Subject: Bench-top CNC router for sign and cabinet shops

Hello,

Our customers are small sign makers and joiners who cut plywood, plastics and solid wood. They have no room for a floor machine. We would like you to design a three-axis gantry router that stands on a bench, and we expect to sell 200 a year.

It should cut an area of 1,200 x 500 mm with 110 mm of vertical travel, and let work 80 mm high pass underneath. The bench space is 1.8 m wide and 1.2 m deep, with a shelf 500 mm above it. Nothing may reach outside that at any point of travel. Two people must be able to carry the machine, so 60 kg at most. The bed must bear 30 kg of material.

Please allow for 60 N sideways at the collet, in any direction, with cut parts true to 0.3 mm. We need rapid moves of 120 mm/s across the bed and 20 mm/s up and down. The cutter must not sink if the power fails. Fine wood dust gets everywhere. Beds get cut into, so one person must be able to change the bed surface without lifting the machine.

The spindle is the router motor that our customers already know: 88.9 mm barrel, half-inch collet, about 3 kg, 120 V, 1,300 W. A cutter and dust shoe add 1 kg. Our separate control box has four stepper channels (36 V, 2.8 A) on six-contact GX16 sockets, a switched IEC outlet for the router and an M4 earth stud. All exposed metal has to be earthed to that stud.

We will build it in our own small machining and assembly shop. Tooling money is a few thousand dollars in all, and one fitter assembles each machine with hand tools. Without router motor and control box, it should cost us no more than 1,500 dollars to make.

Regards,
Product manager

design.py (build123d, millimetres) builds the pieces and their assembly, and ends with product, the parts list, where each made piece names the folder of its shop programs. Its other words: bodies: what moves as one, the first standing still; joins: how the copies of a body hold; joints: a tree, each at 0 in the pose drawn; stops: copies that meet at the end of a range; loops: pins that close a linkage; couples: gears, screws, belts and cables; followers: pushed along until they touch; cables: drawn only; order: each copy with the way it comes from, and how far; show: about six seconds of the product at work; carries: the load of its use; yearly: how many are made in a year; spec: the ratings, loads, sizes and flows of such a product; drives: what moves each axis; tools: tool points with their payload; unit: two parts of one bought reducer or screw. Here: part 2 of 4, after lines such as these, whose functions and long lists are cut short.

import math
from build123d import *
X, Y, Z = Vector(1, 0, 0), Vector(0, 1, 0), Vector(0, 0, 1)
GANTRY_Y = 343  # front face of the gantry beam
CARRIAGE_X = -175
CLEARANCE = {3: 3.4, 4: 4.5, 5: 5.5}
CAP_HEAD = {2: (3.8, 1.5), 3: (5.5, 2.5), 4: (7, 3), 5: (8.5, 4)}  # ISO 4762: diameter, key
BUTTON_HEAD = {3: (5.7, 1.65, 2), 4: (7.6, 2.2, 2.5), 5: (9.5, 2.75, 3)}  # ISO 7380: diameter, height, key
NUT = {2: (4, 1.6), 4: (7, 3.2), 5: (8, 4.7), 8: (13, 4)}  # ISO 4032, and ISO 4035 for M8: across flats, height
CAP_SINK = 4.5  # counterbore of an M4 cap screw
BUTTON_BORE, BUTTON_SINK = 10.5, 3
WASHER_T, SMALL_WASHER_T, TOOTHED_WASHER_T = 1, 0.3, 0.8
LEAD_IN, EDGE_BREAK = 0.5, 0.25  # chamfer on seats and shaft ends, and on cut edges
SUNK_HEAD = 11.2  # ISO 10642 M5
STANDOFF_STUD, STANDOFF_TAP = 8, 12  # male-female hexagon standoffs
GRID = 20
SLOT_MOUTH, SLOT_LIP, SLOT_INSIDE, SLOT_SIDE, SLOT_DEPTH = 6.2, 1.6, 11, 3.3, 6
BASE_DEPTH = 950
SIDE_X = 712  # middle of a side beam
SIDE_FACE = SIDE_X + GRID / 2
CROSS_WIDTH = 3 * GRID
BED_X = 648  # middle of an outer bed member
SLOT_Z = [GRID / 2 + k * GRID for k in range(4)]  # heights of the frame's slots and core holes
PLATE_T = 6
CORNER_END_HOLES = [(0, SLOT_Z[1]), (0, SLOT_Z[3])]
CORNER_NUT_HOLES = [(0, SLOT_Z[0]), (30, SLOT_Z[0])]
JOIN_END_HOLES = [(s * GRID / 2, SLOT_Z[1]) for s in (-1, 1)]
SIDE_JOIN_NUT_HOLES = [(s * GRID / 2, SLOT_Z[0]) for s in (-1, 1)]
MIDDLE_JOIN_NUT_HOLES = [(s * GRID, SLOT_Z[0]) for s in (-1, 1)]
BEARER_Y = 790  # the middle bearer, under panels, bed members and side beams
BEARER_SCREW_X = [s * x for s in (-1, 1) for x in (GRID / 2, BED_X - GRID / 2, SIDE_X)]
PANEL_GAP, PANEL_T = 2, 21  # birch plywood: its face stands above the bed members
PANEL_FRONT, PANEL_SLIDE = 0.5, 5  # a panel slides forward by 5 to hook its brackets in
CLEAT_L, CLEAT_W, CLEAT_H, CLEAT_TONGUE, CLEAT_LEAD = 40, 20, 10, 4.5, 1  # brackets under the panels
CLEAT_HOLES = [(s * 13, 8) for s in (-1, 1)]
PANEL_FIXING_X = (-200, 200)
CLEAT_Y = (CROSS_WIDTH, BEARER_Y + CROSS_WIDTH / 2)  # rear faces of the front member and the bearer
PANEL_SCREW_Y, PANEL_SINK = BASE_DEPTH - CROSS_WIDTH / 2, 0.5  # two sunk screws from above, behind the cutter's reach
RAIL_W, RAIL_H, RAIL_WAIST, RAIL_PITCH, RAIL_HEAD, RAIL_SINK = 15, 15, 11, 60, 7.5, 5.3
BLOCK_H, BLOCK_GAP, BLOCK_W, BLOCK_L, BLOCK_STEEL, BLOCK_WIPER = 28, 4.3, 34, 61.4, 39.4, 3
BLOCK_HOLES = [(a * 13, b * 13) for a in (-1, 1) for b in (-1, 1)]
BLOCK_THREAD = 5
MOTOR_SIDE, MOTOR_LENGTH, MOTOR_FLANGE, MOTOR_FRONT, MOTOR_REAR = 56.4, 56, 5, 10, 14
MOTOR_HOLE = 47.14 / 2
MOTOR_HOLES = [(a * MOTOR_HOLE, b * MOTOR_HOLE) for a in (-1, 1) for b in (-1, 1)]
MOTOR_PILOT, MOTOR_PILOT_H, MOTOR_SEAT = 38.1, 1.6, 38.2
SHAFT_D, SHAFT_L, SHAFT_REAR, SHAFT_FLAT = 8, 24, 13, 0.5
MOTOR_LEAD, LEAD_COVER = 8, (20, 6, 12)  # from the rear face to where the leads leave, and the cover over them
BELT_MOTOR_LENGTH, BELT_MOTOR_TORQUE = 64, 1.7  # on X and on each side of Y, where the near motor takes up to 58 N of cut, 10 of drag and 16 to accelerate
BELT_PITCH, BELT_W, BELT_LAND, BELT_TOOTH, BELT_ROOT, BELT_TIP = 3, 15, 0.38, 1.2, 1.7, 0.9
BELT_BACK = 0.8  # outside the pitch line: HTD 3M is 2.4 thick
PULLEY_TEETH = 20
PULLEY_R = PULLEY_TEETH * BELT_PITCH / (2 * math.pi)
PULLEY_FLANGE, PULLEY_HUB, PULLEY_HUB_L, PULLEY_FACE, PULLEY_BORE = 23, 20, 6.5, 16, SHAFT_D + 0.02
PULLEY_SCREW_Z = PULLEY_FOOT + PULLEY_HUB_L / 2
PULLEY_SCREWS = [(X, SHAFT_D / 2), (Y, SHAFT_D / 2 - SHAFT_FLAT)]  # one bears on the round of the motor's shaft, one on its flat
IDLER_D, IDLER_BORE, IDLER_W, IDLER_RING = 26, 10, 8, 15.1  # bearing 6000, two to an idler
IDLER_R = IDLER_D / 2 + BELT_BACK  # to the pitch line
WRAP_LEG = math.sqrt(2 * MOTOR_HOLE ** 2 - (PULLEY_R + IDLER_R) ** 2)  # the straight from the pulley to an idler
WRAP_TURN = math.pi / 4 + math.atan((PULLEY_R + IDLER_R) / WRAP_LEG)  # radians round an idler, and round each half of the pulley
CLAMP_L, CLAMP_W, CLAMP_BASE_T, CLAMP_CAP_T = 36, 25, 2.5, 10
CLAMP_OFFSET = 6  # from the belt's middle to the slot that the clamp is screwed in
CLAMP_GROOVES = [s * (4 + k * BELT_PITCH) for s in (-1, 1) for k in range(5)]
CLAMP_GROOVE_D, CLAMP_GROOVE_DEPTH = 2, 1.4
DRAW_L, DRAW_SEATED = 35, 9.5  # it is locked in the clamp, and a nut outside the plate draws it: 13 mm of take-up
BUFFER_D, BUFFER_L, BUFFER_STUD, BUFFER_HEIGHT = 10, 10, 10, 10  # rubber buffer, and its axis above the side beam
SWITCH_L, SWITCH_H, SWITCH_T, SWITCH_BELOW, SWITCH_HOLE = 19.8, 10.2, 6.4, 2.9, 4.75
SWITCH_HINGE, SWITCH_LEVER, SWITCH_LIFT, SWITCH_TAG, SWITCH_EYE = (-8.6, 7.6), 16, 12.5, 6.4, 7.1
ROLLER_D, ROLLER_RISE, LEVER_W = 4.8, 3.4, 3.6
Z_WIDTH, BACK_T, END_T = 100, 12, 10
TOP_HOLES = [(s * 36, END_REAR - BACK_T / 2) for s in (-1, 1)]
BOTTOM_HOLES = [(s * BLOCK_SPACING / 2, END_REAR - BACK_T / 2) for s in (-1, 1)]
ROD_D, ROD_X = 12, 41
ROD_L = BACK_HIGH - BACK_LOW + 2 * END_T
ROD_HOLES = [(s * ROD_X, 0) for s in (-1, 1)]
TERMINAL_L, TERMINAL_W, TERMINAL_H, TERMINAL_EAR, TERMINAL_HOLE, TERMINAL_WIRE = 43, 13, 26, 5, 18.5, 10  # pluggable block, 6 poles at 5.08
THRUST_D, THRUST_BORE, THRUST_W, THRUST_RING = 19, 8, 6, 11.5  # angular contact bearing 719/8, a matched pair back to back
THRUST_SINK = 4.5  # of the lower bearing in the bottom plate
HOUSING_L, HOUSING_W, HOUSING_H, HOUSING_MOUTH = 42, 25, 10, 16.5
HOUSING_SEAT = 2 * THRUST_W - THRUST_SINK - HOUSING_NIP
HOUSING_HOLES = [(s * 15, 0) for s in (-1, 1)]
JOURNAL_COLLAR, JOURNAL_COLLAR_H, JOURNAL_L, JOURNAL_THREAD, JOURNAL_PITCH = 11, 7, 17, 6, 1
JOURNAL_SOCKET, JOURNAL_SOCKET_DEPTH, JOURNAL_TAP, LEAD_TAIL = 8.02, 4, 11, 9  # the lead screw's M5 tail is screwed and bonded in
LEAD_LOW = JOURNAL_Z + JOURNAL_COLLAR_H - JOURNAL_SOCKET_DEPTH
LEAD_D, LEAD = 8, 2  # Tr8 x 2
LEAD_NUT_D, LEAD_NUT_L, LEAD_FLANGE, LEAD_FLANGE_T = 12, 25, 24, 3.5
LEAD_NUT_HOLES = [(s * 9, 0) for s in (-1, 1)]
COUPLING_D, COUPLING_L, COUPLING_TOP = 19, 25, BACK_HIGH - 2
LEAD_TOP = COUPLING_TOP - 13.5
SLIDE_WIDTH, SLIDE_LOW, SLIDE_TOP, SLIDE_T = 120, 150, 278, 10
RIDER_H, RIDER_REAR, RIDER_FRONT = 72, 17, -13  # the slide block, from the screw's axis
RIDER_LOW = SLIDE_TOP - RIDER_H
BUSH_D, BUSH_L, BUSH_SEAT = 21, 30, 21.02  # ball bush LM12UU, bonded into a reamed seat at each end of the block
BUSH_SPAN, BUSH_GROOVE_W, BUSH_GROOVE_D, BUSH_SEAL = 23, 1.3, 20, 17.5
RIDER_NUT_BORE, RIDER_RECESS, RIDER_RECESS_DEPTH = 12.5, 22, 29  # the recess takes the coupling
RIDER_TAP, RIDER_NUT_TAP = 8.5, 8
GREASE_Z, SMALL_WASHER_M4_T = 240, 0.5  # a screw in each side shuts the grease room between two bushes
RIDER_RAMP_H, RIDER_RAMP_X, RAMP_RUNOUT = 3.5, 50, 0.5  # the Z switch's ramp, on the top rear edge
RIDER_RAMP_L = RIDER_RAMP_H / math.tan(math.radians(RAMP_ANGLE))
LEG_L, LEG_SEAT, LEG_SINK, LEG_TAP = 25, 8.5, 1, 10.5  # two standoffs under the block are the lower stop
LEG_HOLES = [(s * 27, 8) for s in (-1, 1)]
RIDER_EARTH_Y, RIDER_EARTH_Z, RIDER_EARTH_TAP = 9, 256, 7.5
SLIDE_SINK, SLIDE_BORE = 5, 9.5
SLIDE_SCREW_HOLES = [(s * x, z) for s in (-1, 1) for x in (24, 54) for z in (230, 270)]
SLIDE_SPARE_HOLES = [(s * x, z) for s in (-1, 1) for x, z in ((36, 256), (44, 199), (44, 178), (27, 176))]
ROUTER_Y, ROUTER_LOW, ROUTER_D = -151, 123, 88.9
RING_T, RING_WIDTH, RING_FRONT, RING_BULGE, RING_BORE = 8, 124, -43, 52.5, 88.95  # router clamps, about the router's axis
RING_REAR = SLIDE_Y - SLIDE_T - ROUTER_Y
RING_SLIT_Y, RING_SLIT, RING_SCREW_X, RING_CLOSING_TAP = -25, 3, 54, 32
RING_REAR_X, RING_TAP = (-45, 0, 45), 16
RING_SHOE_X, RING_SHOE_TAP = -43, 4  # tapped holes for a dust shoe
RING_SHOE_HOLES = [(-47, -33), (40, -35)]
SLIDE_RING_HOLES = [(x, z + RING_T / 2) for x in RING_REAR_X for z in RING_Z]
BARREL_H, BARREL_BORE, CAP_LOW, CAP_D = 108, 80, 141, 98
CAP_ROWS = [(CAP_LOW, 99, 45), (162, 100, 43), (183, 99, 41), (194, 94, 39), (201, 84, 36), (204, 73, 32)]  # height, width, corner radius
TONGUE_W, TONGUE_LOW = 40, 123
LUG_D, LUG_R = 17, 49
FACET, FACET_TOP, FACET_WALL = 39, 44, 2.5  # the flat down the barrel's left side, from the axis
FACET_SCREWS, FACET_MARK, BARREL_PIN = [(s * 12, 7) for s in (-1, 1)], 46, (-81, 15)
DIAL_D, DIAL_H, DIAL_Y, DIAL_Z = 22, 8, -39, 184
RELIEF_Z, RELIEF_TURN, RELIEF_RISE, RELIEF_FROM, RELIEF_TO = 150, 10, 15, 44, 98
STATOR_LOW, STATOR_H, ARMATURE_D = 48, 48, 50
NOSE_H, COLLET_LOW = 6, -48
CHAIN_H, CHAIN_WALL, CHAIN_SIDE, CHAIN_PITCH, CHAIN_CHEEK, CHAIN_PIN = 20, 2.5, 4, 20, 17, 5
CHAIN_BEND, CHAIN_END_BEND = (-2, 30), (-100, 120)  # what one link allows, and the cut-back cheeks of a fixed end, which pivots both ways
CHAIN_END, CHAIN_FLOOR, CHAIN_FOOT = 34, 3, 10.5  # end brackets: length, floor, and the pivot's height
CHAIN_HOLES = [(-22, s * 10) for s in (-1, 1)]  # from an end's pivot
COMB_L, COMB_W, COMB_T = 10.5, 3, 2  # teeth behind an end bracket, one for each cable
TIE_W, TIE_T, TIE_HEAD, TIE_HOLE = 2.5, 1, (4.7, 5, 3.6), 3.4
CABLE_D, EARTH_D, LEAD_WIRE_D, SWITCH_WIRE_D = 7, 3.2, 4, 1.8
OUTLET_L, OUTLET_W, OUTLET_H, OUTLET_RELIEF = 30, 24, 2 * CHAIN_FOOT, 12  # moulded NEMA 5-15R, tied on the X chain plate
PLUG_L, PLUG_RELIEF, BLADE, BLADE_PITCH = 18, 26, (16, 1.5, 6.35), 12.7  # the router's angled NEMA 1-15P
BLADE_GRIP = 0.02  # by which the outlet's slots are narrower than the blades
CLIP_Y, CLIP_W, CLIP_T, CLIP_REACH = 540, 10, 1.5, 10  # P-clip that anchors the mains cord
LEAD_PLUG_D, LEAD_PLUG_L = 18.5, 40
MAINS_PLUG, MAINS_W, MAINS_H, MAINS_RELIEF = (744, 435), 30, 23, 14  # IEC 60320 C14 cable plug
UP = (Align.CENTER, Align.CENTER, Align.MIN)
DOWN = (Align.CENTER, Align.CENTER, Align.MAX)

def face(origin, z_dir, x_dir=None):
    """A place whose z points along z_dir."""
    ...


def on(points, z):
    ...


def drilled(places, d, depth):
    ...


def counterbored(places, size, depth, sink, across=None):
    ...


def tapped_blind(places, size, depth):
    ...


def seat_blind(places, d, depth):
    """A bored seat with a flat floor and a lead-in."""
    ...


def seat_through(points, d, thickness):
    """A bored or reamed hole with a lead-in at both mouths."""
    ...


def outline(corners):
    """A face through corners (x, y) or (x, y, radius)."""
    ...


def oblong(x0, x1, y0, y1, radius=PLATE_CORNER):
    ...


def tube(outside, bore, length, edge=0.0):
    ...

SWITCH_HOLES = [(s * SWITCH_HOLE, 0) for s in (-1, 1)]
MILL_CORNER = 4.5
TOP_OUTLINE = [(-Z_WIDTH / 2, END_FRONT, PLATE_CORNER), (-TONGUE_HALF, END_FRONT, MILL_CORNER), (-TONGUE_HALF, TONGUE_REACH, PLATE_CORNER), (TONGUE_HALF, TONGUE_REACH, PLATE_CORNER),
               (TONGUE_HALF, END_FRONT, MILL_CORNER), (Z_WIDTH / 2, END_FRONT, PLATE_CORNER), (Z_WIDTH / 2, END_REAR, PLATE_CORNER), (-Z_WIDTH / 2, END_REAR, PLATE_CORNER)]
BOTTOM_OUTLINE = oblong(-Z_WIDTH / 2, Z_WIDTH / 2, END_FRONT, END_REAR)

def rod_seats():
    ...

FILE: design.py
def make_z_top_plate():
    with BuildPart() as plate:
        extrude(outline(TOP_OUTLINE), END_T)
        seat_through([(0, 0)], MOTOR_SEAT, END_T)  # NEMA 23 pilot
        drilled(on(MOTOR_HOLES, END_T), 5, END_T)
        counterbored(on(TOP_HOLES, END_T), 4, END_T, CAP_SINK)
        rod_seats()
    return plate.part


def make_z_bottom_plate():
    with BuildPart() as plate:
        extrude(outline(BOTTOM_OUTLINE), END_T)
        drilled([(0, 0, END_T)], HOUSING_MOUTH, END_T)  # room for the lock nut
        seat_blind([(0, 0, END_T)], THRUST_D, THRUST_SINK)
        drilled(on(HOUSING_HOLES, END_T), 4, END_T)
        counterbored([face(p, -Z) for p in on(BOTTOM_HOLES, 0)], 4, END_T, CAP_SINK)
        rod_seats()
    return plate.part


def make_bearing_housing():
    """Clamps the outer rings of the two 719/8 bearings to the bottom plate."""
    with BuildPart() as housing:
        Box(HOUSING_L, HOUSING_W, HOUSING_H, align=UP)
        drilled([(0, 0, HOUSING_H)], HOUSING_MOUTH, HOUSING_H)
        seat_blind([face((0, 0, 0), -Z)], THRUST_D, HOUSING_SEAT)
        counterbored(on(HOUSING_HOLES, HOUSING_H), 4, HOUSING_H, CAP_SINK)
    return housing.part


def make_screw_journal():
    """The lead screw's foot: a collar, the seat of both bearings, and M8 x 1 for their lock nut, which takes 2.5 N m and medium threadlocker."""
    with BuildPart() as journal:
        Cylinder(THRUST_BORE / 2, JOURNAL_L, align=DOWN)
        chamfer(journal.faces().sort_by(Axis.Z)[0].edges(), JOURNAL_PITCH * 0.7)
        Cylinder(JOURNAL_COLLAR / 2, JOURNAL_COLLAR_H, align=UP)
        seat_blind([(0, 0, JOURNAL_COLLAR_H)], JOURNAL_SOCKET, JOURNAL_SOCKET_DEPTH)
        tapped_blind([(0, 0, JOURNAL_COLLAR_H - JOURNAL_SOCKET_DEPTH)], 5, JOURNAL_TAP)
    return journal.part


ROD_FIT = 0.01  # ground shafting, h6: the most play that a ball bush has on it


def make_guide_rod():
    return tube(ROD_D - ROD_FIT, 0, ROD_L, LEAD_IN)


# ================================================================ slide
def make_slide_block():
    with BuildPart() as block:
        extrude(outline(oblong(-SLIDE_WIDTH / 2, SLIDE_WIDTH / 2, RIDER_FRONT, RIDER_REAR, 0)), RIDER_H)
        seat_through(ROD_HOLES, BUSH_SEAT, RIDER_H)
        drilled([(0, 0, RIDER_H)], RIDER_NUT_BORE, RIDER_H)
        drilled([(0, 0, RIDER_H)], RIDER_RECESS, RIDER_RECESS_DEPTH)
        tapped_blind([face((x, RIDER_FRONT, z - RIDER_LOW), -Y) for x, z in SLIDE_SCREW_HOLES], 5, RIDER_TAP)
        tapped_blind([face(p, -Z) for p in on(LEAD_NUT_HOLES, 0)], 3, RIDER_NUT_TAP)
        drilled([face((s * SLIDE_WIDTH / 2, 0, GREASE_Z - RIDER_LOW), s * X) for s in (-1, 1)], 4, SLIDE_WIDTH / 2 - ROD_X)
        legs = [face(p, -Z) for p in on(LEG_HOLES, 0)]
        tapped_blind(legs, 4, LEG_TAP)
        drilled(legs, LEG_SEAT, LEG_SINK)
        with BuildSketch(Plane.YZ.offset(RIDER_RAMP_X)):
            Polygon((RIDER_REAR, RIDER_H - RIDER_RAMP_L), (RIDER_REAR, RIDER_H), (RIDER_REAR - RIDER_RAMP_H, RIDER_H), align=None)
        extrude(amount=SLIDE_WIDTH / 2, mode=Mode.SUBTRACT)
        with Locations((RIDER_RAMP_X, RIDER_REAR + RAMP_RUNOUT, RIDER_H)):  # where the cutter leaves the ramp
            Cone(RAMP_RUNOUT, RAMP_RUNOUT + RIDER_RAMP_H, RIDER_RAMP_L, align=DOWN, mode=Mode.SUBTRACT)
        tapped_blind([face((SLIDE_WIDTH / 2, RIDER_EARTH_Y, RIDER_EARTH_Z - RIDER_LOW), X)], 4, RIDER_EARTH_TAP)
    return block.part


def make_slide_plate():
    """Lies on its rear face; y is the height above the bench."""
    with BuildPart() as plate:
        extrude(outline(oblong(-SLIDE_WIDTH / 2, SLIDE_WIDTH / 2, SLIDE_LOW, SLIDE_TOP, 0)), SLIDE_T)
        counterbored(on(SLIDE_SCREW_HOLES, SLIDE_T), 5, SLIDE_T, SLIDE_SINK, SLIDE_BORE)
        counterbored([face(p, -Z) for p in on(SLIDE_RING_HOLES, 0)], 4, SLIDE_T, CAP_SINK)
        drilled(on(SLIDE_SPARE_HOLES, SLIDE_T), 5, SLIDE_T)
    return plate.part


def router_clamp_outline():
    with BuildSketch() as sketch:
        add(outline(oblong(-RING_WIDTH / 2, RING_WIDTH / 2, RING_FRONT, RING_REAR)))
        Circle(RING_BULGE)
        fillet([v for v in sketch.vertices() if abs(v.Y - RING_FRONT) < 0.01 and abs(v.X) < RING_BULGE], 2 * MILL_CORNER)
    return sketch.sketch


def make_router_clamp():
    """Bored for the 3.5 inch barrel of a router motor, and slit on the right; its closing screw takes 1 N m."""
    with BuildPart() as clamp:
        extrude(router_clamp_outline(), RING_T)
        seat_through([(0, 0)], RING_BORE, RING_T)
        with Locations((0, RING_SLIT_Y, 0)):
            Box(RING_WIDTH, RING_SLIT, RING_T, align=(Align.MIN, Align.CENTER, Align.MIN), mode=Mode.SUBTRACT)
        closing = [face((RING_SCREW_X, RING_FRONT, RING_T / 2), -Y)]
        tapped_blind(closing, 4, RING_CLOSING_TAP)
        drilled(closing, CLEARANCE[4], RING_SLIT_Y - RING_FRONT)
        tapped_blind([face((x, RING_REAR, RING_T / 2), Y) for x in RING_REAR_X], 4, RING_TAP)
        tapped_blind([face((RING_SHOE_X, RING_FRONT, RING_T / 2), -Y)], 4, RING_SHOE_TAP)
        drilled(on(RING_SHOE_HOLES, RING_T), 4, RING_T)
    return clamp.part


# ================================================================ bought: fasteners and bearings
def socket(key, top, depth):
    with BuildSketch(Plane.XY.offset(top)) as hexagon:
        RegularPolygon(key / 2, 6, major_radius=False)
    extrude(hexagon.sketch, -depth, mode=Mode.SUBTRACT)


def make_cap_screw(size, length):
    head, key = CAP_HEAD[size]
    with BuildPart() as screw:
        Cylinder(head / 2, size, align=UP)
        chamfer(screw.faces().sort_by(Axis.Z)[-1].edges(), size / 10)
        Cylinder(size / 2, length, align=DOWN)
        socket(key, size, 0.55 * size)
    return screw.part


def make_button_screw(size, length):
    head, high, key = BUTTON_HEAD[size]
    with BuildPart() as screw:
        with BuildSketch(Plane.XZ):
            with BuildLine():
                Polyline((0.2 * head, high), (0, high), (0, -length), (size / 2, -length), (size / 2, 0), (head / 2, 0), (head / 2, 0.15 * high))
                RadiusArc((head / 2, 0.15 * high), (0.2 * head, high), -0.6 * head)
            make_face()
        revolve(axis=Axis.Z)
        socket(key, high, 0.6 * high)
    return screw.part


def make_sunk_screw(length):
    high = (SUNK_HEAD - 5) / 2
    with BuildPart() as screw:
        Cone(5 / 2, SUNK_HEAD / 2, high, align=DOWN)
        Cylinder(5 / 2, length, align=DOWN)
        socket(3, 0, 0.6 * high)
    return screw.part


def make_standoff(size, length):
    """Male-female; its stud points down from z = 0."""
    with BuildPart() as standoff:
        with BuildSketch():
            RegularPolygon(NUT[size][0] / 2, 6, major_radius=False)
        extrude(amount=length)
        Cylinder(size / 2, STANDOFF_STUD, align=DOWN)
        drilled([(0, 0, length)], size, STANDOFF_TAP)
    return standoff.part


def make_stop_buffer():
    with BuildPart() as buffer:
        Cylinder(BUFFER_D / 2, BUFFER_L, align=UP)
        fillet(buffer.faces().sort_by(Axis.Z)[-1].edges(), 0.5)
        Cylinder(4 / 2, BUFFER_STUD, align=DOWN)
    return buffer.part


def make_set_screw(size, length):
    with BuildPart() as screw:
        Cylinder(size / 2, length, align=DOWN)
        socket(size / 2, 0, 0.4 * length)
    return screw.part


def make_panel_screw():
    with BuildPart() as screw:
        Cylinder(4, 3.4, align=UP)
        chamfer(screw.faces().sort_by(Axis.Z)[-1].edges(), 1.4)
        Cylinder(2.1, 22, align=DOWN)
        chamfer(screw.faces().sort_by(Axis.Z)[0].edges(), 1.6)
        with Locations((0, 0, 3.4)):
            for turn in (0, 90):
                Box(4.4, 0.9, 1.8, rotation=(0, 0, turn), align=DOWN, mode=Mode.SUBTRACT)
    return screw.part


def make_nut(size):
    flats, high = NUT[size]
    with BuildPart() as nut:
        with BuildSketch():
            RegularPolygon(flats / 2, 6, major_radius=False)
        extrude(amount=high)
        Cone(flats / 2, flats / 2 + high, high, align=UP, mode=Mode.INTERSECT)
        drilled([(0, 0, high)], size, high)
    return nut.part


HAMMER_L, HAMMER_W, HAMMER_T, HAMMER_NECK = 10, 5.8, 3.1, 1.3


def make_hammer_nut(size):
    """For slot 6, turned and tight; the profile's face lies on z = 0."""
    with BuildPart() as nut:
        with Locations((0, 0, -SLOT_LIP)):
            Box(HAMMER_W, HAMMER_L, HAMMER_T, align=DOWN)
        chamfer(nut.edges().filter_by(Axis.X).group_by(Axis.Z)[0], 1)
        with Locations((0, 0, -SLOT_LIP)):
            Box(HAMMER_W, HAMMER_W, HAMMER_NECK, align=UP)
        with BuildSketch() as plan:  # two corners are round, so that it turns one way only
            Rectangle(HAMMER_W, HAMMER_L)
            fillet([v for v in plan.vertices() if v.X * v.Y > 0], 2.5)
        extrude(amount=-SLOT_DEPTH, mode=Mode.INTERSECT)
        drilled([(0, 0, 0)], size, SLOT_DEPTH)
    return nut.part


def make_inner_ring(bore, ring, width):
    return tube(ring, bore, width)


def make_outer_ring(outside, ring, width):
    with BuildPart() as outer:
        add(tube(outside, ring + 0.1, width))
        seal = (outside + ring) / 2 + 2
        drilled([(0, 0, width), face((0, 0, 0), -Z)], seal, 0.3)
    return outer.part


def make_ball_bush():
    """LM12UU; its bore is the circle of its balls."""
    with BuildPart() as bush:
        add(tube(BUSH_D, ROD_D, BUSH_L, 0.4))
        with BuildSketch(*[Plane.XY.offset((BUSH_L + s * (BUSH_SPAN - BUSH_GROOVE_W)) / 2) for s in (-1, 1)]):
            Circle(BUSH_D)
            Circle(BUSH_GROOVE_D / 2, mode=Mode.SUBTRACT)
        extrude(amount=BUSH_GROOVE_W / 2, both=True, mode=Mode.SUBTRACT)
        drilled([(0, 0, BUSH_L), face((0, 0, 0), -Z)], BUSH_SEAL, 0.6)  # the seals lie a little inside the sleeve
    return bush.part


# ================================================================ bought: rails and blocks
def rail_section(play):
    w, n, h = RAIL_W / 2 + play, RAIL_WAIST / 2 + play, RAIL_H
    half = [(w, -play), (w, 0.45 * h), (n, 0.58 * h), (n, 0.68 * h), (w, 0.8 * h), (w, 0.95 * h + play), (w - 0.05 * h, h + play)]
    return Plane.YZ * outline(half + [(-y, z) for y, z in half[::-1]])


def rail_holes(length):
    count = round(length / RAIL_PITCH)
    return [(k - (count - 1) / 2) * RAIL_PITCH for k in range(count)]


def make_rail(length):
    with BuildPart() as rail:
        extrude(rail_section(0), length / 2, both=True)
        counterbored([(x, 0, RAIL_H) for x in rail_holes(length)], 4, RAIL_H, RAIL_SINK, RAIL_HEAD)
    return rail.part


def block_slices(start, end, smaller):
    """Two like lengths of a guide block, from start to end on either side of its middle."""
    with BuildPart() as part:
        with Locations(*[(s * (start + end) / 2, 0, BLOCK_GAP) for s in (-1, 1)]):
            Box(end - start, BLOCK_W - smaller, BLOCK_H - BLOCK_GAP - smaller, align=UP)
        chamfer(part.edges().filter_by(Axis.X).group_by(Axis.Z)[-1], 0.6 + smaller / 2)
        extrude(rail_section(0.15), BLOCK_L, both=True, mode=Mode.SUBTRACT)
    return part.part


def make_guide_block():
    with BuildPart() as block:
        add(block_slices(0, BLOCK_STEEL / 2, 0))
        drilled(on(BLOCK_HOLES, BLOCK_H), 4, BLOCK_THREAD)
    return block.part


NIPPLE_Z, NIPPLE_STEM = 22, 7


def make_block_caps():
    with BuildPart() as caps:
        add(block_slices(BLOCK_STEEL / 2, BLOCK_L / 2 - BLOCK_WIPER, 1))
        drilled([face((BLOCK_L / 2, 0, NIPPLE_Z), X)], 4, NIPPLE_STEM + 1)
    return caps.part


def make_block_wipers():
    with BuildPart() as wipers:
        add(block_slices(BLOCK_L / 2 - BLOCK_WIPER, BLOCK_L / 2, 1.6))
        drilled([face((BLOCK_L / 2, 0, NIPPLE_Z), X)], 4.2, BLOCK_WIPER)
    return wipers.part


def make_block_nipple():
    with BuildPart() as nipple:
        with BuildSketch(Plane((BLOCK_L / 2, 0, NIPPLE_Z), Y, X)):
            RegularPolygon(3, 6, major_radius=False)
        extrude(amount=2)
        with Locations(face((BLOCK_L / 2, 0, NIPPLE_Z), X)):
            Cylinder(2, NIPPLE_STEM, align=DOWN)
        with Locations((BLOCK_L / 2 + 3.2, 0, NIPPLE_Z)):
            Sphere(2)
    return nipple.part


def make_elbow_nipple():
    """Its stem points down from z = 0, and its head along x"""
    with BuildPart() as nipple:
        with BuildSketch():
            RegularPolygon(3, 6, major_radius=False, rotation=30)
        extrude(amount=8.5)
        Cylinder(2, NIPPLE_STEM, align=DOWN)
        with Locations(face((0, 0, 5.5), X)):
            Cylinder(1.5, 8, align=UP)
        with Locations((8, 0, 5.5)):
            Sphere(2)
    return nipple.part


# ================================================================ bought: steppers and their drive parts
ROTOR_D = 34


def motor_slice(top, length):
    """A length of the body, with its corners fluted for the screw heads."""
    with BuildPart() as part:
        with BuildSketch(Plane.XY.offset(top)):
            Rectangle(MOTOR_SIDE, MOTOR_SIDE)
            with Locations(*[(1.25 * x, 1.25 * y) for x, y in MOTOR_HOLES]):
                RectangleRounded(21.6, 21.6, 4.8, mode=Mode.SUBTRACT)
        extrude(amount=-length)
    return part.part


def make_motor_bells(length):
    with BuildPart() as bells:
        with BuildSketch():
            RectangleRounded(MOTOR_SIDE, MOTOR_SIDE, 4)
        extrude(amount=-MOTOR_FLANGE)
        Cylinder(MOTOR_PILOT / 2, MOTOR_PILOT_H, align=UP)
        add(motor_slice(-MOTOR_FLANGE, MOTOR_FRONT - MOTOR_FLANGE))
        add(motor_slice(MOTOR_REAR - length, MOTOR_REAR))
        drilled(on(MOTOR_HOLES, 0), 5.1, MOTOR_FLANGE)
        drilled([(0, 0, MOTOR_PILOT_H)], SHAFT_D + 0.1, length + MOTOR_PILOT_H)
        drilled([face((0, 0, -length), -Z)], 14, 0.8)
        drilled([face((a * 20, b * 13, -length), -Z) for a in (-1, 1) for b in (-1, 1)], 5.5, 1.2)  # the case screws lie in these
        drilled([face((0, -MOTOR_SIDE / 2, MOTOR_LEAD - length), -Y)], 6, 2)  # where the leads come out
    return bells.part


def make_motor_stator(length):
    with BuildPart() as stator:
        add(motor_slice(-MOTOR_FRONT, length - MOTOR_FRONT - MOTOR_REAR))
        drilled([(0, 0, 0)], ROTOR_D + 0.4, length)
        with PolarLocations(ROTOR_D / 2 + 4, 8, start_angle=22.5):  # winding slots between the eight poles
            Box(4, 6, 2 * length, mode=Mode.SUBTRACT)
    return stator.part


def make_motor_rotor(length):
    with BuildPart() as rotor:
        with Locations((0, 0, SHAFT_L)):
            Cylinder(SHAFT_D / 2, SHAFT_L + length + SHAFT_REAR, align=DOWN)
        chamfer(rotor.edges().filter_by(GeomType.CIRCLE), 0.4)
        with Locations((0, 0, -MOTOR_FRONT - 0.1)):
            Cylinder(ROTOR_D / 2, length - MOTOR_FRONT - MOTOR_REAR - 0.2, align=DOWN)
        with Locations((0, SHAFT_D / 2 - SHAFT_FLAT, 2.5)):
            Box(SHAFT_D, SHAFT_D, SHAFT_L, align=(Align.CENTER, Align.MIN, Align.MIN), mode=Mode.SUBTRACT)
    return rotor.part


def make_lead_cover():
    """Lies on the motor's rear bell, over the leads."""
    with BuildPart() as cover:
        Box(*LEAD_COVER, align=(Align.CENTER, Align.MAX, Align.CENTER))
        fillet(cover.edges().filter_by(Axis.Y), 2)
        drilled([face((s * 7, -LEAD_COVER[1], 0), -Y) for s in (-1, 1)], 3, 1)  # its screws lie in these
    return cover.part


def make_pulley():
    """The middle of its teeth lies on z = 0, the hub below."""
    with BuildPart() as pulley:
        with BuildSketch():
            Circle(PULLEY_R - BELT_LAND - 0.02)
            with PolarLocations(PULLEY_R - BELT_LAND - 0.4, PULLEY_TEETH, start_angle=90):
                Circle(CLAMP_GROOVE_D / 2, mode=Mode.SUBTRACT)
        extrude(amount=PULLEY_FACE / 2, both=True)
        with Locations(*[(0, 0, s * (PULLEY_FACE + 1) / 2) for s in (-1, 1)]):
            Cylinder(PULLEY_FLANGE / 2, 1)
        with Locations((0, 0, PULLEY_SCREW_Z)):
            Cylinder(PULLEY_HUB / 2, PULLEY_HUB_L)
        Cylinder(PULLEY_BORE / 2, 3 * PULLEY_FACE, mode=Mode.SUBTRACT)
        drilled([face(way * PULLEY_HUB / 2 + Z * PULLEY_SCREW_Z, way) for way, _ in PULLEY_SCREWS], 4, PULLEY_HUB / 2)
    return pulley.part


def belt_tooth(middle):
    """A tooth as (distance along the pitch line, height above it)."""
    return [(middle - BELT_ROOT / 2, -BELT_LAND), (middle - BELT_TIP / 2, -BELT_LAND - BELT_TOOTH), (middle + BELT_TIP / 2, -BELT_LAND - BELT_TOOTH), (middle + BELT_ROOT / 2, -BELT_LAND)]


def belt_length(span):
    """The one length that is cut for an axis: from clamp to clamp by way of both idlers and the pulley."""
    ends = span - 2 * min(abs(x) for x in CLAMP_GROOVES) + BELT_PITCH
    return BELT_PITCH * round((ends + 2 * (WRAP_TURN * (PULLEY_R + IDLER_R) + WRAP_LEG - MOTOR_HOLE)) / BELT_PITCH)


def make_belt(span):
    """The open belt from clamp to clamp, teeth toward the beam."""
    first = min(abs(x) for x in CLAMP_GROOVES)
    start, end = first - BELT_PITCH / 2, span - first + BELT_PITCH / 2
    teeth = [p for k in range(round((end - start) / BELT_PITCH)) for p in belt_tooth(first + k * BELT_PITCH)]
    with BuildPart() as belt:
        with BuildSketch(Plane.XZ):
            with Locations((0, BELT_LAND)):
                Polygon((start, BELT_BACK), (start, -BELT_LAND), *teeth, (end, -BELT_LAND), (end, BELT_BACK), align=None)
        extrude(amount=BELT_W / 2, both=True)
    return belt.part

def make_belt_wrap():
    """The belt where it leaves the beam: round one idler, over the pulley at the origin, and back round the other."""
    over = WRAP_TURN * PULLEY_R
    last = over + WRAP_LEG + WRAP_TURN * IDLER_R

    def point(s, h):
        if s < over + WRAP_LEG:
            turn, run = min(s, over) / PULLEY_R, max(s - over, 0)
            return (PULLEY_R + h) * math.sin(turn) + run * math.cos(turn), (PULLEY_R + h) * math.cos(turn) - run * math.sin(turn)
        turn = (last - s) / IDLER_R
        return MOTOR_HOLE - (IDLER_R - h) * math.sin(turn), -MOTOR_HOLE - (IDLER_R - h) * math.cos(turn)

    inside = [point(s, h) for k in range(int(last / BELT_PITCH)) for s, h in belt_tooth(k * BELT_PITCH) if s > 0] + [point(last, -BELT_LAND)]
    back, floor, arc = PULLEY_R + BELT_BACK, -MOTOR_HOLE - IDLER_D / 2, math.degrees(WRAP_TURN)
    with BuildPart() as wrap:
        with BuildSketch():
            with BuildLine():
                Polyline((0, back), (0, inside[0][1]), *inside, (MOTOR_HOLE, floor))
                CenterArc((MOTOR_HOLE, -MOTOR_HOLE), IDLER_D / 2, 270 - arc, arc)
                Line(point(over + WRAP_LEG, BELT_BACK), point(over, BELT_BACK))
                CenterArc((0, 0), back, 90 - arc, arc)
            make_face()
            mirror(about=Plane.YZ)
            with Locations((0, floor + 0.1)):
                Rectangle(4 * MOTOR_HOLE, IDLER_D, align=(Align.CENTER, Align.MAX), mode=Mode.SUBTRACT)
        extrude(amount=BELT_W / 2, both=True)
    return wrap.part


COUPLING_SCREWS = [(COUPLING_L - 4, SHAFT_D / 2 - SHAFT_FLAT), (4, LEAD_D / 2 - SHAFT_FLAT)]  # height, and the flat that it bears on


def make_coupling():
    with BuildPart() as coupling:
        add(tube(COUPLING_D, SHAFT_D + 0.02, COUPLING_L, LEAD_IN))
        with Locations(*[Location((0, 0, COUPLING_L / 2 + 2 * k), (0, 0, 90 * k)) * Pos(-5, 0) for k in (-1.5, -0.5, 0.5, 1.5)]):  # the cuts that let it bend
            Box(COUPLING_D, COUPLING_D, 0.6, align=(Align.MIN, Align.CENTER, Align.CENTER), mode=Mode.SUBTRACT)
        drilled([face((0, COUPLING_D / 2, z), Y) for z, _ in COUPLING_SCREWS], 4, COUPLING_D / 2)
    return coupling.part


def make_lead_screw():
    """Tr8 x 2, with an M5 tail below z = 0 and a flat for the coupling."""
    top = LEAD_TOP - LEAD_LOW
    with BuildPart() as screw:
        Cylinder(5 / 2, LEAD_TAIL, align=DOWN)
        Cylinder(LEAD_D / 2, top, align=UP)
        chamfer(screw.faces().sort_by(Axis.Z)[-1].edges(), 0.3)
        with Locations((0, LEAD_D / 2 - SHAFT_FLAT, top - 11)):
            Box(LEAD_D, LEAD_D, 12, align=(Align.CENTER, Align.MIN, Align.MIN), mode=Mode.SUBTRACT)
    return screw.part


def make_lead_nut():
    with BuildPart() as nut:
        Cylinder(LEAD_FLANGE / 2, LEAD_FLANGE_T, align=DOWN)
        Cylinder(LEAD_NUT_D / 2, LEAD_NUT_L, align=UP)
        drilled([(0, 0, LEAD_NUT_L)], LEAD_D + 0.1, LEAD_NUT_L + LEAD_FLANGE_T)
        drilled(on(LEAD_NUT_HOLES, 0), CLEARANCE[3], LEAD_FLANGE_T)
    return nut.part


# ================================================================ bought: router motor
RELIEF_WAY = Vector(math.cos(math.radians(RELIEF_RISE)), 0, math.sin(math.radians(RELIEF_RISE))).rotate(Axis.Z, RELIEF_TURN)
ROUTER_SHAFT, NOSE_BEARING, TOP_BEARING = 17, (35, 10), (22, 7)
TOP_BEARING_Z, BRUSH_Z = 166, 150


def cap_tongue():
    """The rounded tongue of the cap that reaches down the front of the barrel."""
    with BuildPart() as tongue:
        with BuildSketch(Plane.XZ):
            with Locations((0, TONGUE_LOW)):
                RectangleRounded(TONGUE_W, 2 * TONGUE_W, 17, align=(Align.CENTER, Align.MIN))
        extrude(amount=CAP_D)
        Cylinder(CAP_ROWS[0][1] / 2, CAP_LOW, align=UP, mode=Mode.INTERSECT)
        Cylinder(BARREL_BORE / 2 + 2, CAP_LOW, align=UP, mode=Mode.SUBTRACT)
    return tongue.part


def make_router_barrel():
    r = ROUTER_D / 2
    with BuildPart() as barrel:
        with BuildSketch(Plane.XZ):
            with BuildLine():
                Polyline((CAP_D / 2, CAP_LOW), (BARREL_BORE / 2, CAP_LOW), (BARREL_BORE / 2, 8), (NOSE_BEARING[0] / 2, 8), (NOSE_BEARING[0] / 2, -2), (14, -2), (14, -NOSE_H),
                         (22, -NOSE_H), (24, 0), (r - 4, 0), (r, 4), (r, BARREL_H), (r + 0.6, BARREL_H))
                RadiusArc((r + 0.6, BARREL_H), (CAP_D / 2, CAP_LOW), 160)
            make_face()
        revolve(axis=Axis.Z)
        with Locations((0, 0, CAP_LOW)):
            with PolarLocations(LUG_R, 4, start_angle=45):
                Cone(LUG_D / 2 - 4, LUG_D / 2 - 0.5, 14, align=DOWN)
        with BuildSketch(Plane.XY.offset(8)):  # the wall behind the flat
            Circle(BARREL_BORE / 2 + 1)
            with Locations((FACET_WALL - FACET, 0)):
                Rectangle(BARREL_BORE, ROUTER_D, align=(Align.MAX, Align.CENTER), mode=Mode.INTERSECT)
        extrude(amount=CAP_LOW - 8)
        with BuildSketch(Plane.XZ):
            Polygon((-CAP_D, 0), (-FACET, 0), (-FACET, BARREL_H), (-FACET_TOP, CAP_LOW), (-CAP_D, CAP_LOW), align=None)
        extrude(amount=CAP_D / 2, both=True, mode=Mode.SUBTRACT)
        heads = [face((-FACET - 1, y, z), -X) for y, z in FACET_SCREWS]
        with Locations(*heads):
            Cylinder(2.5, 1, align=DOWN)
        drilled(heads, 2, 0.8)
        drilled([face((-FACET, 0, FACET_MARK), -X)], 9, 0.5)
        drilled([Rot(0, 0, BARREL_PIN[0]) * face((r, 0, BARREL_PIN[1]), X)], 2.5, 1.5)
        with Locations((-29, 0, 0)):  # seat of the spindle lock
            Box(16, 22, 15, align=DOWN)
        with PolarLocations(32, 6, start_angle=30):  # air outlets
            Box(7, 16, 20, mode=Mode.SUBTRACT)
        add(cap_tongue(), mode=Mode.SUBTRACT)
    return barrel.part


def make_router_switch():
    with BuildPart() as switch:
        with BuildSketch(Plane.XZ):
            Polygon((-47, 179), (-40, 179), (-34, 196), (-34, 205), (-41, 204), (-47, 197), (-54, 192), (-54, 188), (-51, 181), align=None)
        extrude(amount=9, both=True)
    return switch.part


def make_router_dial():
    with BuildPart() as dial:
        with BuildSketch(Plane((0, DIAL_Y, DIAL_Z))):
            Circle(DIAL_D / 2)
            with PolarLocations(DIAL_D / 2 + 0.3, 24):
                Circle(0.8, mode=Mode.SUBTRACT)
        extrude(amount=DIAL_H)
    return dial.part


def make_router_cap():
    top = CAP_ROWS[-1][0]
    with BuildPart() as cap:
        for z, width, corner in CAP_ROWS:
            with BuildSketch(Plane.XY.offset(z)):
                RectangleRounded(width, width, corner)
        loft()
        with BuildSketch(Plane.YZ):  # the bay of the speed dial, above a ledge
            Polygon((-60, DIAL_Z - 5), (-43, DIAL_Z - 2), (-37, top - 4), (-33, top + 2), (-60, top + 2), align=None)
        extrude(amount=31, both=True, mode=Mode.SUBTRACT)
        with Locations((0, DIAL_Y + 1, DIAL_Z + DIAL_H)):  # hood over the dial's bearing
            Cone(7, 4, 7, align=UP)
        with Locations((0, DIAL_Y, DIAL_Z)):
            Cylinder(DIAL_D / 2 + 0.3, DIAL_H, align=UP, mode=Mode.SUBTRACT)
        with Locations((0, 0, CAP_LOW)):
            with PolarLocations(LUG_R, 4, start_angle=45):
                Cylinder(LUG_D / 2, 10, align=UP)
                with Locations((0, 0, 10)):
                    Cone(LUG_D / 2, LUG_D / 2 - 2, 2, align=UP)
        with Locations(face(Z * RELIEF_Z + RELIEF_WAY * RELIEF_FROM, RELIEF_WAY, Z.cross(RELIEF_WAY))):  # the cord's bend relief
            Cone(8, 5.5, RELIEF_TO - RELIEF_FROM, align=UP)
        add(cap_tongue())
        drilled([(0, 0, TOP_BEARING_Z)], BARREL_BORE, TOP_BEARING_Z - CAP_LOW)
        drilled([(0, 0, TOP_BEARING_Z + TOP_BEARING[1])], TOP_BEARING[0], TOP_BEARING[1])
        drilled([(0, 0, top - 3)], 52, top - 3 - DIAL_Z + 4)  # room for the speed board
        drilled([(0, 0, top)], 34, 0.8)
        with Locations((0, 0, CAP_LOW + 12)):  # the case screws lie in these
            with PolarLocations(LUG_R + 3, 4, start_angle=45):
                Cylinder(2.5, 3, align=DOWN, mode=Mode.SUBTRACT)
        with Locations((0, 0, top - 4)):  # air inlets
            with PolarLocations(29, 9, start_angle=-40, angular_range=200):
                Box(12, 3, 6, align=UP, mode=Mode.SUBTRACT)
            with PolarLocations(29, 3, start_angle=205, angular_range=48):
                Box(12, 3, 6, align=UP, mode=Mode.SUBTRACT)
        add(make_router_switch(), mode=Mode.SUBTRACT)
    return cap.part


def make_router_lock():
    with BuildPart() as button:
        with BuildSketch(Plane((-37, 0, -8), Y, -X)):
            RectangleRounded(18, 14, 5)
        extrude(amount=4)
        drilled([face((-41, 0, -8), -X)], 7, 2.5)
    return button.part


def make_router_stator():
    """Two-pole field of the universal motor with its coils"""
    with BuildPart() as stator:
        with BuildSketch(Plane.XY.offset(STATOR_LOW)):
            Circle(BARREL_BORE / 2)
            Rectangle(66, BARREL_BORE, mode=Mode.INTERSECT)
        extrude(amount=STATOR_H)
        with BuildSketch(Plane.XY.offset(STATOR_LOW - 10)):
            Circle(35)
            Rectangle(40, BARREL_BORE, mode=Mode.INTERSECT)
        extrude(amount=STATOR_H + 20)
        drilled([(0, 0, CAP_LOW)], ARMATURE_D + 1, CAP_LOW)
    return stator.part


def make_router_armature():
    """From the nose up: spindle, fan, windings and core, commutator, top journal."""
    core, top = ARMATURE_D / 2, TOP_BEARING_Z + TOP_BEARING[1] - 0.5
    steps = [(9, COLLET_LOW + 8), (9, -23), (13.5, -23), (13.5, -NOSE_H - 1), (ROUTER_SHAFT / 2, -NOSE_H - 1), (ROUTER_SHAFT / 2, 8.1), (11, 8.1), (11, 14), (35, 14), (35, 16), (11, 16), (11, 32),
             (core - 3, 36), (core - 2, STATOR_LOW), (core, STATOR_LOW), (core, STATOR_LOW + STATOR_H), (core - 2, STATOR_LOW + STATOR_H), (core - 3, 112), (9, 122), (9, BRUSH_Z - 10), (14, BRUSH_Z - 10), (14, BRUSH_Z + 10),
             (6, BRUSH_Z + 10), (6, TOP_BEARING_Z - 0.1), (4, TOP_BEARING_Z - 0.1), (4, top), (0, top), (0, -14), (6.35, -14), (6.35, COLLET_LOW + 8)]
    with BuildPart() as armature:
        with BuildSketch(Plane.XZ):
            Polygon(*steps, align=None)
        revolve(axis=Axis.Z)
        with Locations((0, 0, 16)):
            with PolarLocations(26, 12):  # fan blades
                Box(17, 1.5, 11, align=UP)
    return armature.part


def make_router_collet():
    """Half-inch collet in its nut."""
    with BuildPart() as collet:
        with BuildSketch(Plane.XY.offset(-27)):
            RegularPolygon(12.7, 6, major_radius=False)
        extrude(amount=-15)
        with Locations((0, 0, -34.5)):  # the corners are turned off
            Sphere(15.2, mode=Mode.INTERSECT)
        with Locations((0, 0, -42)):
            Cone(8.5, 12.5, -42 - COLLET_LOW, align=DOWN)
        drilled([(0, 0, -27)], 18, -27 - COLLET_LOW - 8)
        drilled([(0, 0, 0)], 12.7, -COLLET_LOW)
        with Locations((0, 0, COLLET_LOW)):
            for turn in (0, 90):
                Box(26, 1.2, 3, rotation=(0, 0, turn), align=UP, mode=Mode.SUBTRACT)
    return collet.part


def make_router_bearings():
    """A 6003 in the nose and a 608 in the cap"""
    with BuildPart() as bearings:
        with Locations((0, 0, -2)):
            add(tube(NOSE_BEARING[0], ROUTER_SHAFT + 0.06, NOSE_BEARING[1]))
        with Locations((0, 0, TOP_BEARING_Z)):
            add(tube(TOP_BEARING[0], 8.06, TOP_BEARING[1]))
    return bearings.part


def make_router_brushes():
    with BuildPart() as brushes:
        with Locations((0, 0, BRUSH_Z)):
            Box(BARREL_BORE, 7, 11)
            Cylinder(BARREL_BORE / 2, 11, mode=Mode.INTERSECT)
            Cylinder(14.05, 11, mode=Mode.SUBTRACT)
    return brushes.part


def make_router_board():
    """Triac speed and soft-start module"""
    with BuildPart() as board:
        with Locations((0, 0, DIAL_Z - 4)):
            Box(40, 30, 1.6, align=UP)
            with Locations((-10, 4), (10, -4)):
                Box(12, 16, 12, align=UP)
    return board.part


# ================================================================ bought: chains, switches and connectors
def chain_cheeks(x, width, depth, other):
    """Round cheeks about the pivot at x, depth under each side, and room beside them for those of the next link."""
    across = lambda under: Locations(*[Location((x, s * (width / 2 - under), 0), (90, 0, 0)) for s in (-1, 1)])
    with across(other):
        Cylinder(CHAIN_CHEEK / 2 + 0.2, CHAIN_SIDE / 2 + 0.2, mode=Mode.SUBTRACT)
    with across(depth):
        Cylinder(CHAIN_CHEEK / 2, CHAIN_SIDE / 2 - 0.1)


OUTER_CHEEK, INNER_CHEEK = CHAIN_SIDE / 4 - 0.05, 3 * CHAIN_SIDE / 4 + 0.05


def chain_eyes(x, width):
    chain_cheeks(x, width, OUTER_CHEEK, INNER_CHEEK)
    drilled([face((x, width / 2, 0), Y)], CHAIN_PIN + 0.2, width)


def chain_pins(x, width):
    chain_cheeks(x, width, INNER_CHEEK, OUTER_CHEEK)
    with Locations(*[face((x, s * (width / 2 - 0.1), 0), s * Y) for s in (-1, 1)]):
        Cylinder(CHAIN_PIN / 2, 0.75 * CHAIN_SIDE, align=DOWN)


def chain_seam(x, way, low=CHAIN_H / 2, high=CHAIN_H / 2, bend=CHAIN_BEND):
    """The end of a link at x, from the inside of the bend outward; its slopes are the stops."""
    back, on = (math.tan(math.radians(abs(a) / 2)) for a in bend)
    return [(x + way * (0.05 + gap), z) for gap, z in ((low * on, -low), (0, 0), (high * back, high))]


def make_chain_link(width):
    """A closed link from its eyes at the origin to its pins; the chain bends toward -z."""
    with BuildPart() as link:
        extrude(Plane.XZ * outline(chain_seam(0, 1) + chain_seam(CHAIN_PITCH, -1)[::-1]), width / 2, both=True)
        Box(2 * CHAIN_PITCH, width - 2 * CHAIN_SIDE, CHAIN_H - 2 * CHAIN_WALL, mode=Mode.SUBTRACT)
        chain_eyes(0, width)
        chain_pins(CHAIN_PITCH, width)
    return link.part


def make_chain_end(width, way, lanes):
    """An open end bracket with its pivot at the origin: way -1 is the moving one, with pins; 1 the fixed one, with eyes."""
    low, high = (CHAIN_FOOT, CHAIN_H / 2)[::-way]
    seam = chain_seam(0, way, low, high, CHAIN_END_BEND if way > 0 else CHAIN_BEND)
    with BuildPart() as end:
        extrude(Plane.XZ * outline(seam + [(way * CHAIN_END, high), (way * CHAIN_END, -low)]), width / 2, both=True)
        with Locations((0, 0, -way * CHAIN_FLOOR)):
            Box(2 * CHAIN_END, width - 2 * CHAIN_SIDE, 2 * CHAIN_FOOT, mode=Mode.SUBTRACT)
        with Locations((way * (CHAIN_END - CHAIN_WALL / 2), 0, 0)):  # the ledge that carries the comb
            Box(CHAIN_WALL, width, CHAIN_H)
            with Locations((0, 0, -way * CHAIN_H / 4)):
                Box(CHAIN_WALL, width - 2 * CHAIN_SIDE, CHAIN_H / 2 + CABLE_D + 2, mode=Mode.SUBTRACT)
        with Locations(*[(way * CHAIN_END, -lane, way * (CABLE_D + COMB_T) / 2) for lane in lanes.values()]):
            with Locations((way * (COMB_L - CHAIN_WALL) / 2, 0, 0)):
                Box(COMB_L + CHAIN_WALL, COMB_W, COMB_T)
            with Locations((way * (COMB_L - COMB_T / 2), 0, 0)):  # heads keep the ties on
                Box(COMB_T, COMB_W + 2 * TIE_T, COMB_T)
        (chain_eyes if way > 0 else chain_pins)(0, width)
        drilled([face((-way * x, y, way * CHAIN_FOOT), way * Z) for x, y in CHAIN_HOLES], CLEARANCE[3], CHAIN_FLOOR)
    return end.part


def make_cable_tie(width, d, foot_w, foot_t):
    """Drawn tight round cables of diameter d that run along x, and round the tooth or tray under them."""
    foot = -d / 2 - foot_t

    def loop(more):
        half, low = width / 2 + more, foot_w / 2 + more
        with BuildSketch(Plane.YZ) as sketch:
            RectangleRounded(2 * half, d + 2 * more, d / 2 + more - 0.1)
            Polygon((-half, 0), (-low, foot - more), (low, foot - more), (half, 0), align=None)
        return sketch.sketch

    with BuildPart() as tie:
        extrude(loop(TIE_T), TIE_W / 2, both=True)
        with Locations((0, 0, d / 2)):
            Box(*TIE_HEAD, align=UP)
        extrude(loop(0), TIE_W, both=True, mode=Mode.SUBTRACT)
    return tie.part


def make_switch_case():
    top = SWITCH_H - SWITCH_BELOW
    with BuildPart() as case:
        with Locations((0, top - SWITCH_H / 2, 0)):
            Box(SWITCH_L, SWITCH_H, SWITCH_T, align=UP)
        chamfer(case.edges().filter_by(Axis.Z), 0.4)
        drilled(on(SWITCH_HOLES, SWITCH_T), 2.35, SWITCH_T)
        with Locations((*SWITCH_HINGE, SWITCH_T / 2)):
            Cylinder(0.65, 3.8, mode=Mode.SUBTRACT)
        with Locations(*[(x, -SWITCH_BELOW - SWITCH_TAG / 2, SWITCH_T / 2) for x in (-8, 0.8, 8)]):  # solder tags
            Box(0.5, SWITCH_TAG, 3.2)
    return case.part


def make_switch_lever():
    with BuildPart() as lever:
        with Locations(Location((*SWITCH_HINGE, SWITCH_T / 2), (0, 0, SWITCH_LIFT))):
            Cylinder(0.6, LEVER_W)
            with Locations((SWITCH_LEVER / 2, 0, 0)):
                Box(SWITCH_LEVER, 0.3, LEVER_W)
            with Locations(*[(SWITCH_LEVER, ROLLER_RISE / 2 + 0.3, s * (LEVER_W - 0.3) / 2) for s in (-1, 1)]):  # ears
                Box(2, ROLLER_RISE + 0.9, 0.3)
            with Locations((SWITCH_LEVER, ROLLER_RISE, 0)):
                Cylinder(ROLLER_D / 2, LEVER_W - 0.6)
    return lever.part


def make_terminal_block():
    """Header and keyed plug, mated; wires enter the two long sides."""
    poles = [(k - 2.5) * 5.08 for k in range(6)]
    with BuildPart() as block:
        Box(TERMINAL_L, TERMINAL_W, TERMINAL_EAR, align=UP)
        Box(31, TERMINAL_W, TERMINAL_H, align=UP)
        chamfer(block.edges().filter_by(Axis.X).group_by(Axis.Z)[-1], 2)
        drilled([(s * TERMINAL_HOLE, 0, TERMINAL_EAR) for s in (-1, 1)], CLEARANCE[3], TERMINAL_EAR)
        drilled([(x, 0, TERMINAL_H) for x in poles], 3.6, 3)
        with Locations(*[(x, s * TERMINAL_W / 2, z) for x in poles for s in (-1, 1) for z in (TERMINAL_WIRE, TERMINAL_H - 7)]):
            Box(3.2, 4, 4, mode=Mode.SUBTRACT)
    return block.part


def make_lead_plug():
    """GX16 cable plug with six contacts; its lead enters at z = 0."""
    with BuildPart() as plug:
        for d, start, end in ((11, 0, 8), (15, 8, 26), (LEAD_PLUG_D, 26, 35), (12.8, 35, LEAD_PLUG_L)):  # cord grip, shell, coupling nut, insert
            with Locations((0, 0, start)):
                Cylinder(d / 2, end - start, align=UP)
        with Locations((0, 0, LEAD_PLUG_L)):
            with PolarLocations(3.8, 5):
                Cylinder(0.8, 9, align=DOWN, mode=Mode.SUBTRACT)
            Cylinder(0.8, 9, align=DOWN, mode=Mode.SUBTRACT)
            with Locations((0, 6.4)):  # keyway
                Box(2.2, 2, 5, align=DOWN, mode=Mode.SUBTRACT)
    return plug.part


def make_mains_plug():
    """C14 cable plug; its cord enters at z = 0."""
    with BuildPart() as plug:
        Cone(CABLE_D / 2 + 1, 6, MAINS_RELIEF, align=UP)
        with BuildSketch(Plane.XY.offset(MAINS_RELIEF)):
            RectangleRounded(MAINS_W, MAINS_H, 4)
        extrude(amount=50)
        mouth = Plane(plug.faces().sort_by(Axis.Z)[-1].center())
        with BuildSketch(mouth):
            Polygon((-12.3, -8.3), (12.3, -8.3), (12.3, 3.3), (7.3, 8.3), (-7.3, 8.3), (-12.3, 3.3), align=None)
        extrude(amount=-16.5, mode=Mode.SUBTRACT)
        with Locations(*[mouth.origin + p for p in ((-7, -2, -17), (7, -2, -17), (0, 2, -17))]):
            Box(2, 4, 15.5, align=UP)
    return plug.part


def make_cord_clip():
    """P-clip, drawn tight round a cord that runs along y."""
    r = CABLE_D / 2 + CLIP_T
    with BuildPart() as clip:
        with BuildSketch(Plane.XZ):
            Circle(r)
            with Locations((0, -r)):
                Rectangle(CLIP_REACH + CLIP_W / 2, 2 * CLIP_T, align=(Align.MIN, Align.MIN))
            Circle(CABLE_D / 2, mode=Mode.SUBTRACT)
        extrude(amount=CLIP_W / 2, both=True)
        drilled([(CLIP_REACH, 0, 0)], CLEARANCE[3], r)
    return clip.part


def plug_body(length):
    """Along x from the mating face."""
    with BuildSketch(Plane.YZ) as section:
        RectangleRounded(OUTLET_W, OUTLET_H, OUTLET_H / 2 - 0.1)
    extrude(section.sketch, length)


def blades(mode, grip=0):
    with Locations(*[(0, s * BLADE_PITCH / 2, 0) for s in (-1, 1)]):
        Box(BLADE[0], BLADE[1] - grip, BLADE[2], align=(Align.MAX, Align.CENTER, Align.CENTER), mode=mode)


def make_router_outlet():
    with BuildPart() as outlet:
        plug_body(-OUTLET_L)
        with Locations(face((-OUTLET_L, 0, 0), -X)):
            Cone(6, CABLE_D / 2 + 1, OUTLET_RELIEF, align=UP)
        blades(Mode.SUBTRACT, BLADE_GRIP)
        drilled([face((0, 0, -6.5), X)], 5, BLADE[0])  # for an earth pin
    return outlet.part


def make_router_plug():
    with BuildPart() as plug:
        plug_body(PLUG_L)
        with Locations(face((PLUG_L / 2, 0, 0), -Y)):
            Cone(7, CABLE_D / 2 + 1, PLUG_RELIEF, align=UP)
        blades(Mode.ADD)
    return plug.part


EARTH_TAG_T, EARTH_TAG_L, EARTH_TAG_Z, EARTH_TAG_D = 0.8, 18, 2, 4.9


def make_earth_tag():
    with BuildPart() as tag:
        add(tube(8.5, 4.3, EARTH_TAG_T))
        with Locations((6, 0, 0)):
            Box(6, 3.4, EARTH_TAG_T, align=UP)
        with Locations(face((7.5, 0, EARTH_TAG_Z), X)):
            Cylinder(EARTH_TAG_D / 2, EARTH_TAG_L - 7.5, align=UP)
    return tag.part


# ================================================================ where each copy stands
COPIES = {}


def put(piece, body, task, places):
    """Notes copies of a piece, the body that they move with, and the assembly task that fits them."""
    COPIES.setdefault(piece, []).extend((body, task, place) for place in places)


def places(piece):
    return [place for _, _, place in COPIES[piece]]


def named(task, *pieces):
    """Names of the copies that a task fits: all, or those of some pieces."""
    return [f"{piece}-{n}" for piece in pieces or COPIES for n, (_, t, _) in enumerate(COPIES[piece], 1) if t == task]


def at(frame, points, z):
    return [frame * Pos(x, y, z) for x, y in points]


FLIP = Rot(180, 0, 0)
GANTRY = Pos(0, GANTRY_Y, 0)
CARRIAGE = Pos(CARRIAGE_X, GANTRY_Y, 0)
SIDES = {"left": -1, "right": 1}
SWITCHES, IDLERS, DRIVES, CHAINS = {}, {}, {}, {}

# base frame
for end, y, out in (("front", 0, -1), ("rear", BASE_DEPTH, 1)):
    put("Cross member", "base", f"{end} member", [face((-SIDE_FACE, y - out * CROSS_WIDTH / 2, GRID / 2), X, Y)])
    plates = [("Left corner plate" if s == out else "Right corner plate", s * SIDE_X, CORNER_END_HOLES, [(s * out * x, z) for x, z in CORNER_NUT_HOLES]) for s in (-1, 1)]
    plates += [("Side joining plate", s * BED_X, JOIN_END_HOLES, SIDE_JOIN_NUT_HOLES) for s in (-1, 1)] + [("Middle joining plate", 0, JOIN_END_HOLES, MIDDLE_JOIN_NUT_HOLES)]
    for piece, x, end_holes, nut_holes in plates:
        seat = face((x, y, 0), out * Y, -out * X)
        put(piece, "base", f"{end} plates", [seat])
        put("Button screw M5x16", "base", f"{end} plate screws", at(seat, end_holes, PLATE_T - BUTTON_SINK))
        put("Button screw M5x8", "base", f"{end} plate screws", at(seat, nut_holes, PLATE_T - BUTTON_SINK))
        put("Hammer nut M5", "base", f"{end} member nuts", at(seat, nut_holes, 0))
put("Middle bearer", "base", "bearer", [face((-SIDE_FACE, BEARER_Y, GRID / 2), X, Y)])
put("Bed member", "base", "bed members", [face((x, 0, SLOT_Z[1]), Y, X) for x in (-BED_X, 0, BED_X)])
put("Hammer nut M4", "base", "bearer nuts", [face((x, BEARER_Y, GRID), -Z, Y) for x in BEARER_SCREW_X])
put("Cap screw M4x18", "base", "bearer screws", [face((x, BEARER_Y, SLOT_DEPTH), -Z) for x in BEARER_SCREW_X])
for side, s in SIDES.items():
    put("Bed panel", "base", f"{side} panel", [face((s * BED_X / 2, PANEL_FRONT, GRID), -Z, -X)])
    for x in (s * BED_X / 2 + x for x in PANEL_FIXING_X):
        for seat in (face((x, y, GRID), -Z, -X) for y in CLEAT_Y):
            put("Panel bracket", "base", f"{side} panel brackets", [seat])
            put("Panel screw", "base", f"{side} panel screws", at(seat, CLEAT_HOLES, CLEAT_H))
        put("Hammer nut M5", "base", "rear member nuts", [Pos(x, PANEL_SCREW_Y, GRID)])
        put("Sunk screw M5x25", "base", "sunk screws", [Pos(x, PANEL_SCREW_Y, GRID + PANEL_T - PANEL_SINK)])


def put_rail(piece, seat, length, body, task):
    holes = [(x, 0) for x in rail_holes(length)]
    put(piece, body, f"{task} rail", [seat])
    put("Hammer nut M4", body, f"{task} nuts", at(seat, holes, 0))
    put("Black cap screw M4x14", body, f"{task} rail screws", at(seat, holes, RAIL_H - RAIL_SINK))


def put_block(seat, body, task, elbow=False):
    for piece in ("Guide block", "Block caps", "Block wipers"):
        put(piece, body, task, [seat])
    if elbow:  # behind it stands a motor, so it is greased from above
        put("Elbow nipple", body, task, [face((seat * Pos(BLOCK_L / 2, 0, NIPPLE_Z)).position, seat.x_axis.direction, Z)])
    else:
        put("Block nipple", body, task, [seat])


def put_belt(piece, seats, base, screw, body, task):
    """A belt between two clamps; seats: the middles of the clamps on the beam, x along the belt and y toward the slot; base: its piece and thickness."""
    tops = [s * Pos(0, 0, base[1]) for s in seats]
    put(piece, body, f"{task} belt", [min(tops, key=lambda s: s.position.dot(s.x_axis.direction))])
    put(base[0], body, f"{task} clamp bases", seats)
    put("Belt clamp cap", body, f"{task} clamp caps", tops)
    put(screw, body, f"{task} clamp screws", [s * Pos(0, CLAMP_OFFSET, CLAMP_CAP_T - CAP_SINK) for s in tops])
    put("Hammer nut M4", body, f"{task} nuts", [s * Pos(0, CLAMP_OFFSET, 0) for s in seats])


def put_draw_screw(seat, gap, body, axis):
    """seat: on the outer face of the plate, which stands gap from the clamp."""
    put("Washer M5", body, f"{axis} draw washer", [seat])
    put("Nut M5", body, f"{axis} draw nut", [seat * Pos(0, 0, WASHER_T)])
    put("Draw screw", body, f"{axis} draw screw", [seat * Pos(0, 0, DRAW_L - DRAW_SEATED - gap - PLATE_T)])


def put_motor(seat, body, axis, holes, turn=0):
    """holes: those of the flange that take short screws; turn: of the case, which sets the side of the leads."""
    name, length = ("Motor", MOTOR_LENGTH) if axis == "z" else ("Belt motor", BELT_MOTOR_LENGTH)
    case = seat * Rot(0, 0, turn)
    put(f"{name} bells", body, f"{axis} motor", [case])
    put(f"{name} stator", body, f"{axis} motor", [case])
    put(f"{name} lead cover", body, f"{axis} motor", [case * Pos(0, -MOTOR_SIDE / 2, MOTOR_LEAD - length)])
    put(f"{name} rotor", f"{axis} rotor", f"{axis} motor", [seat])
    put("Cap screw M5x12", body, f"{axis} motor screws", [p * FLIP for p in at(seat, holes, -MOTOR_FLANGE)])
    DRIVES[axis] = (body, seat)
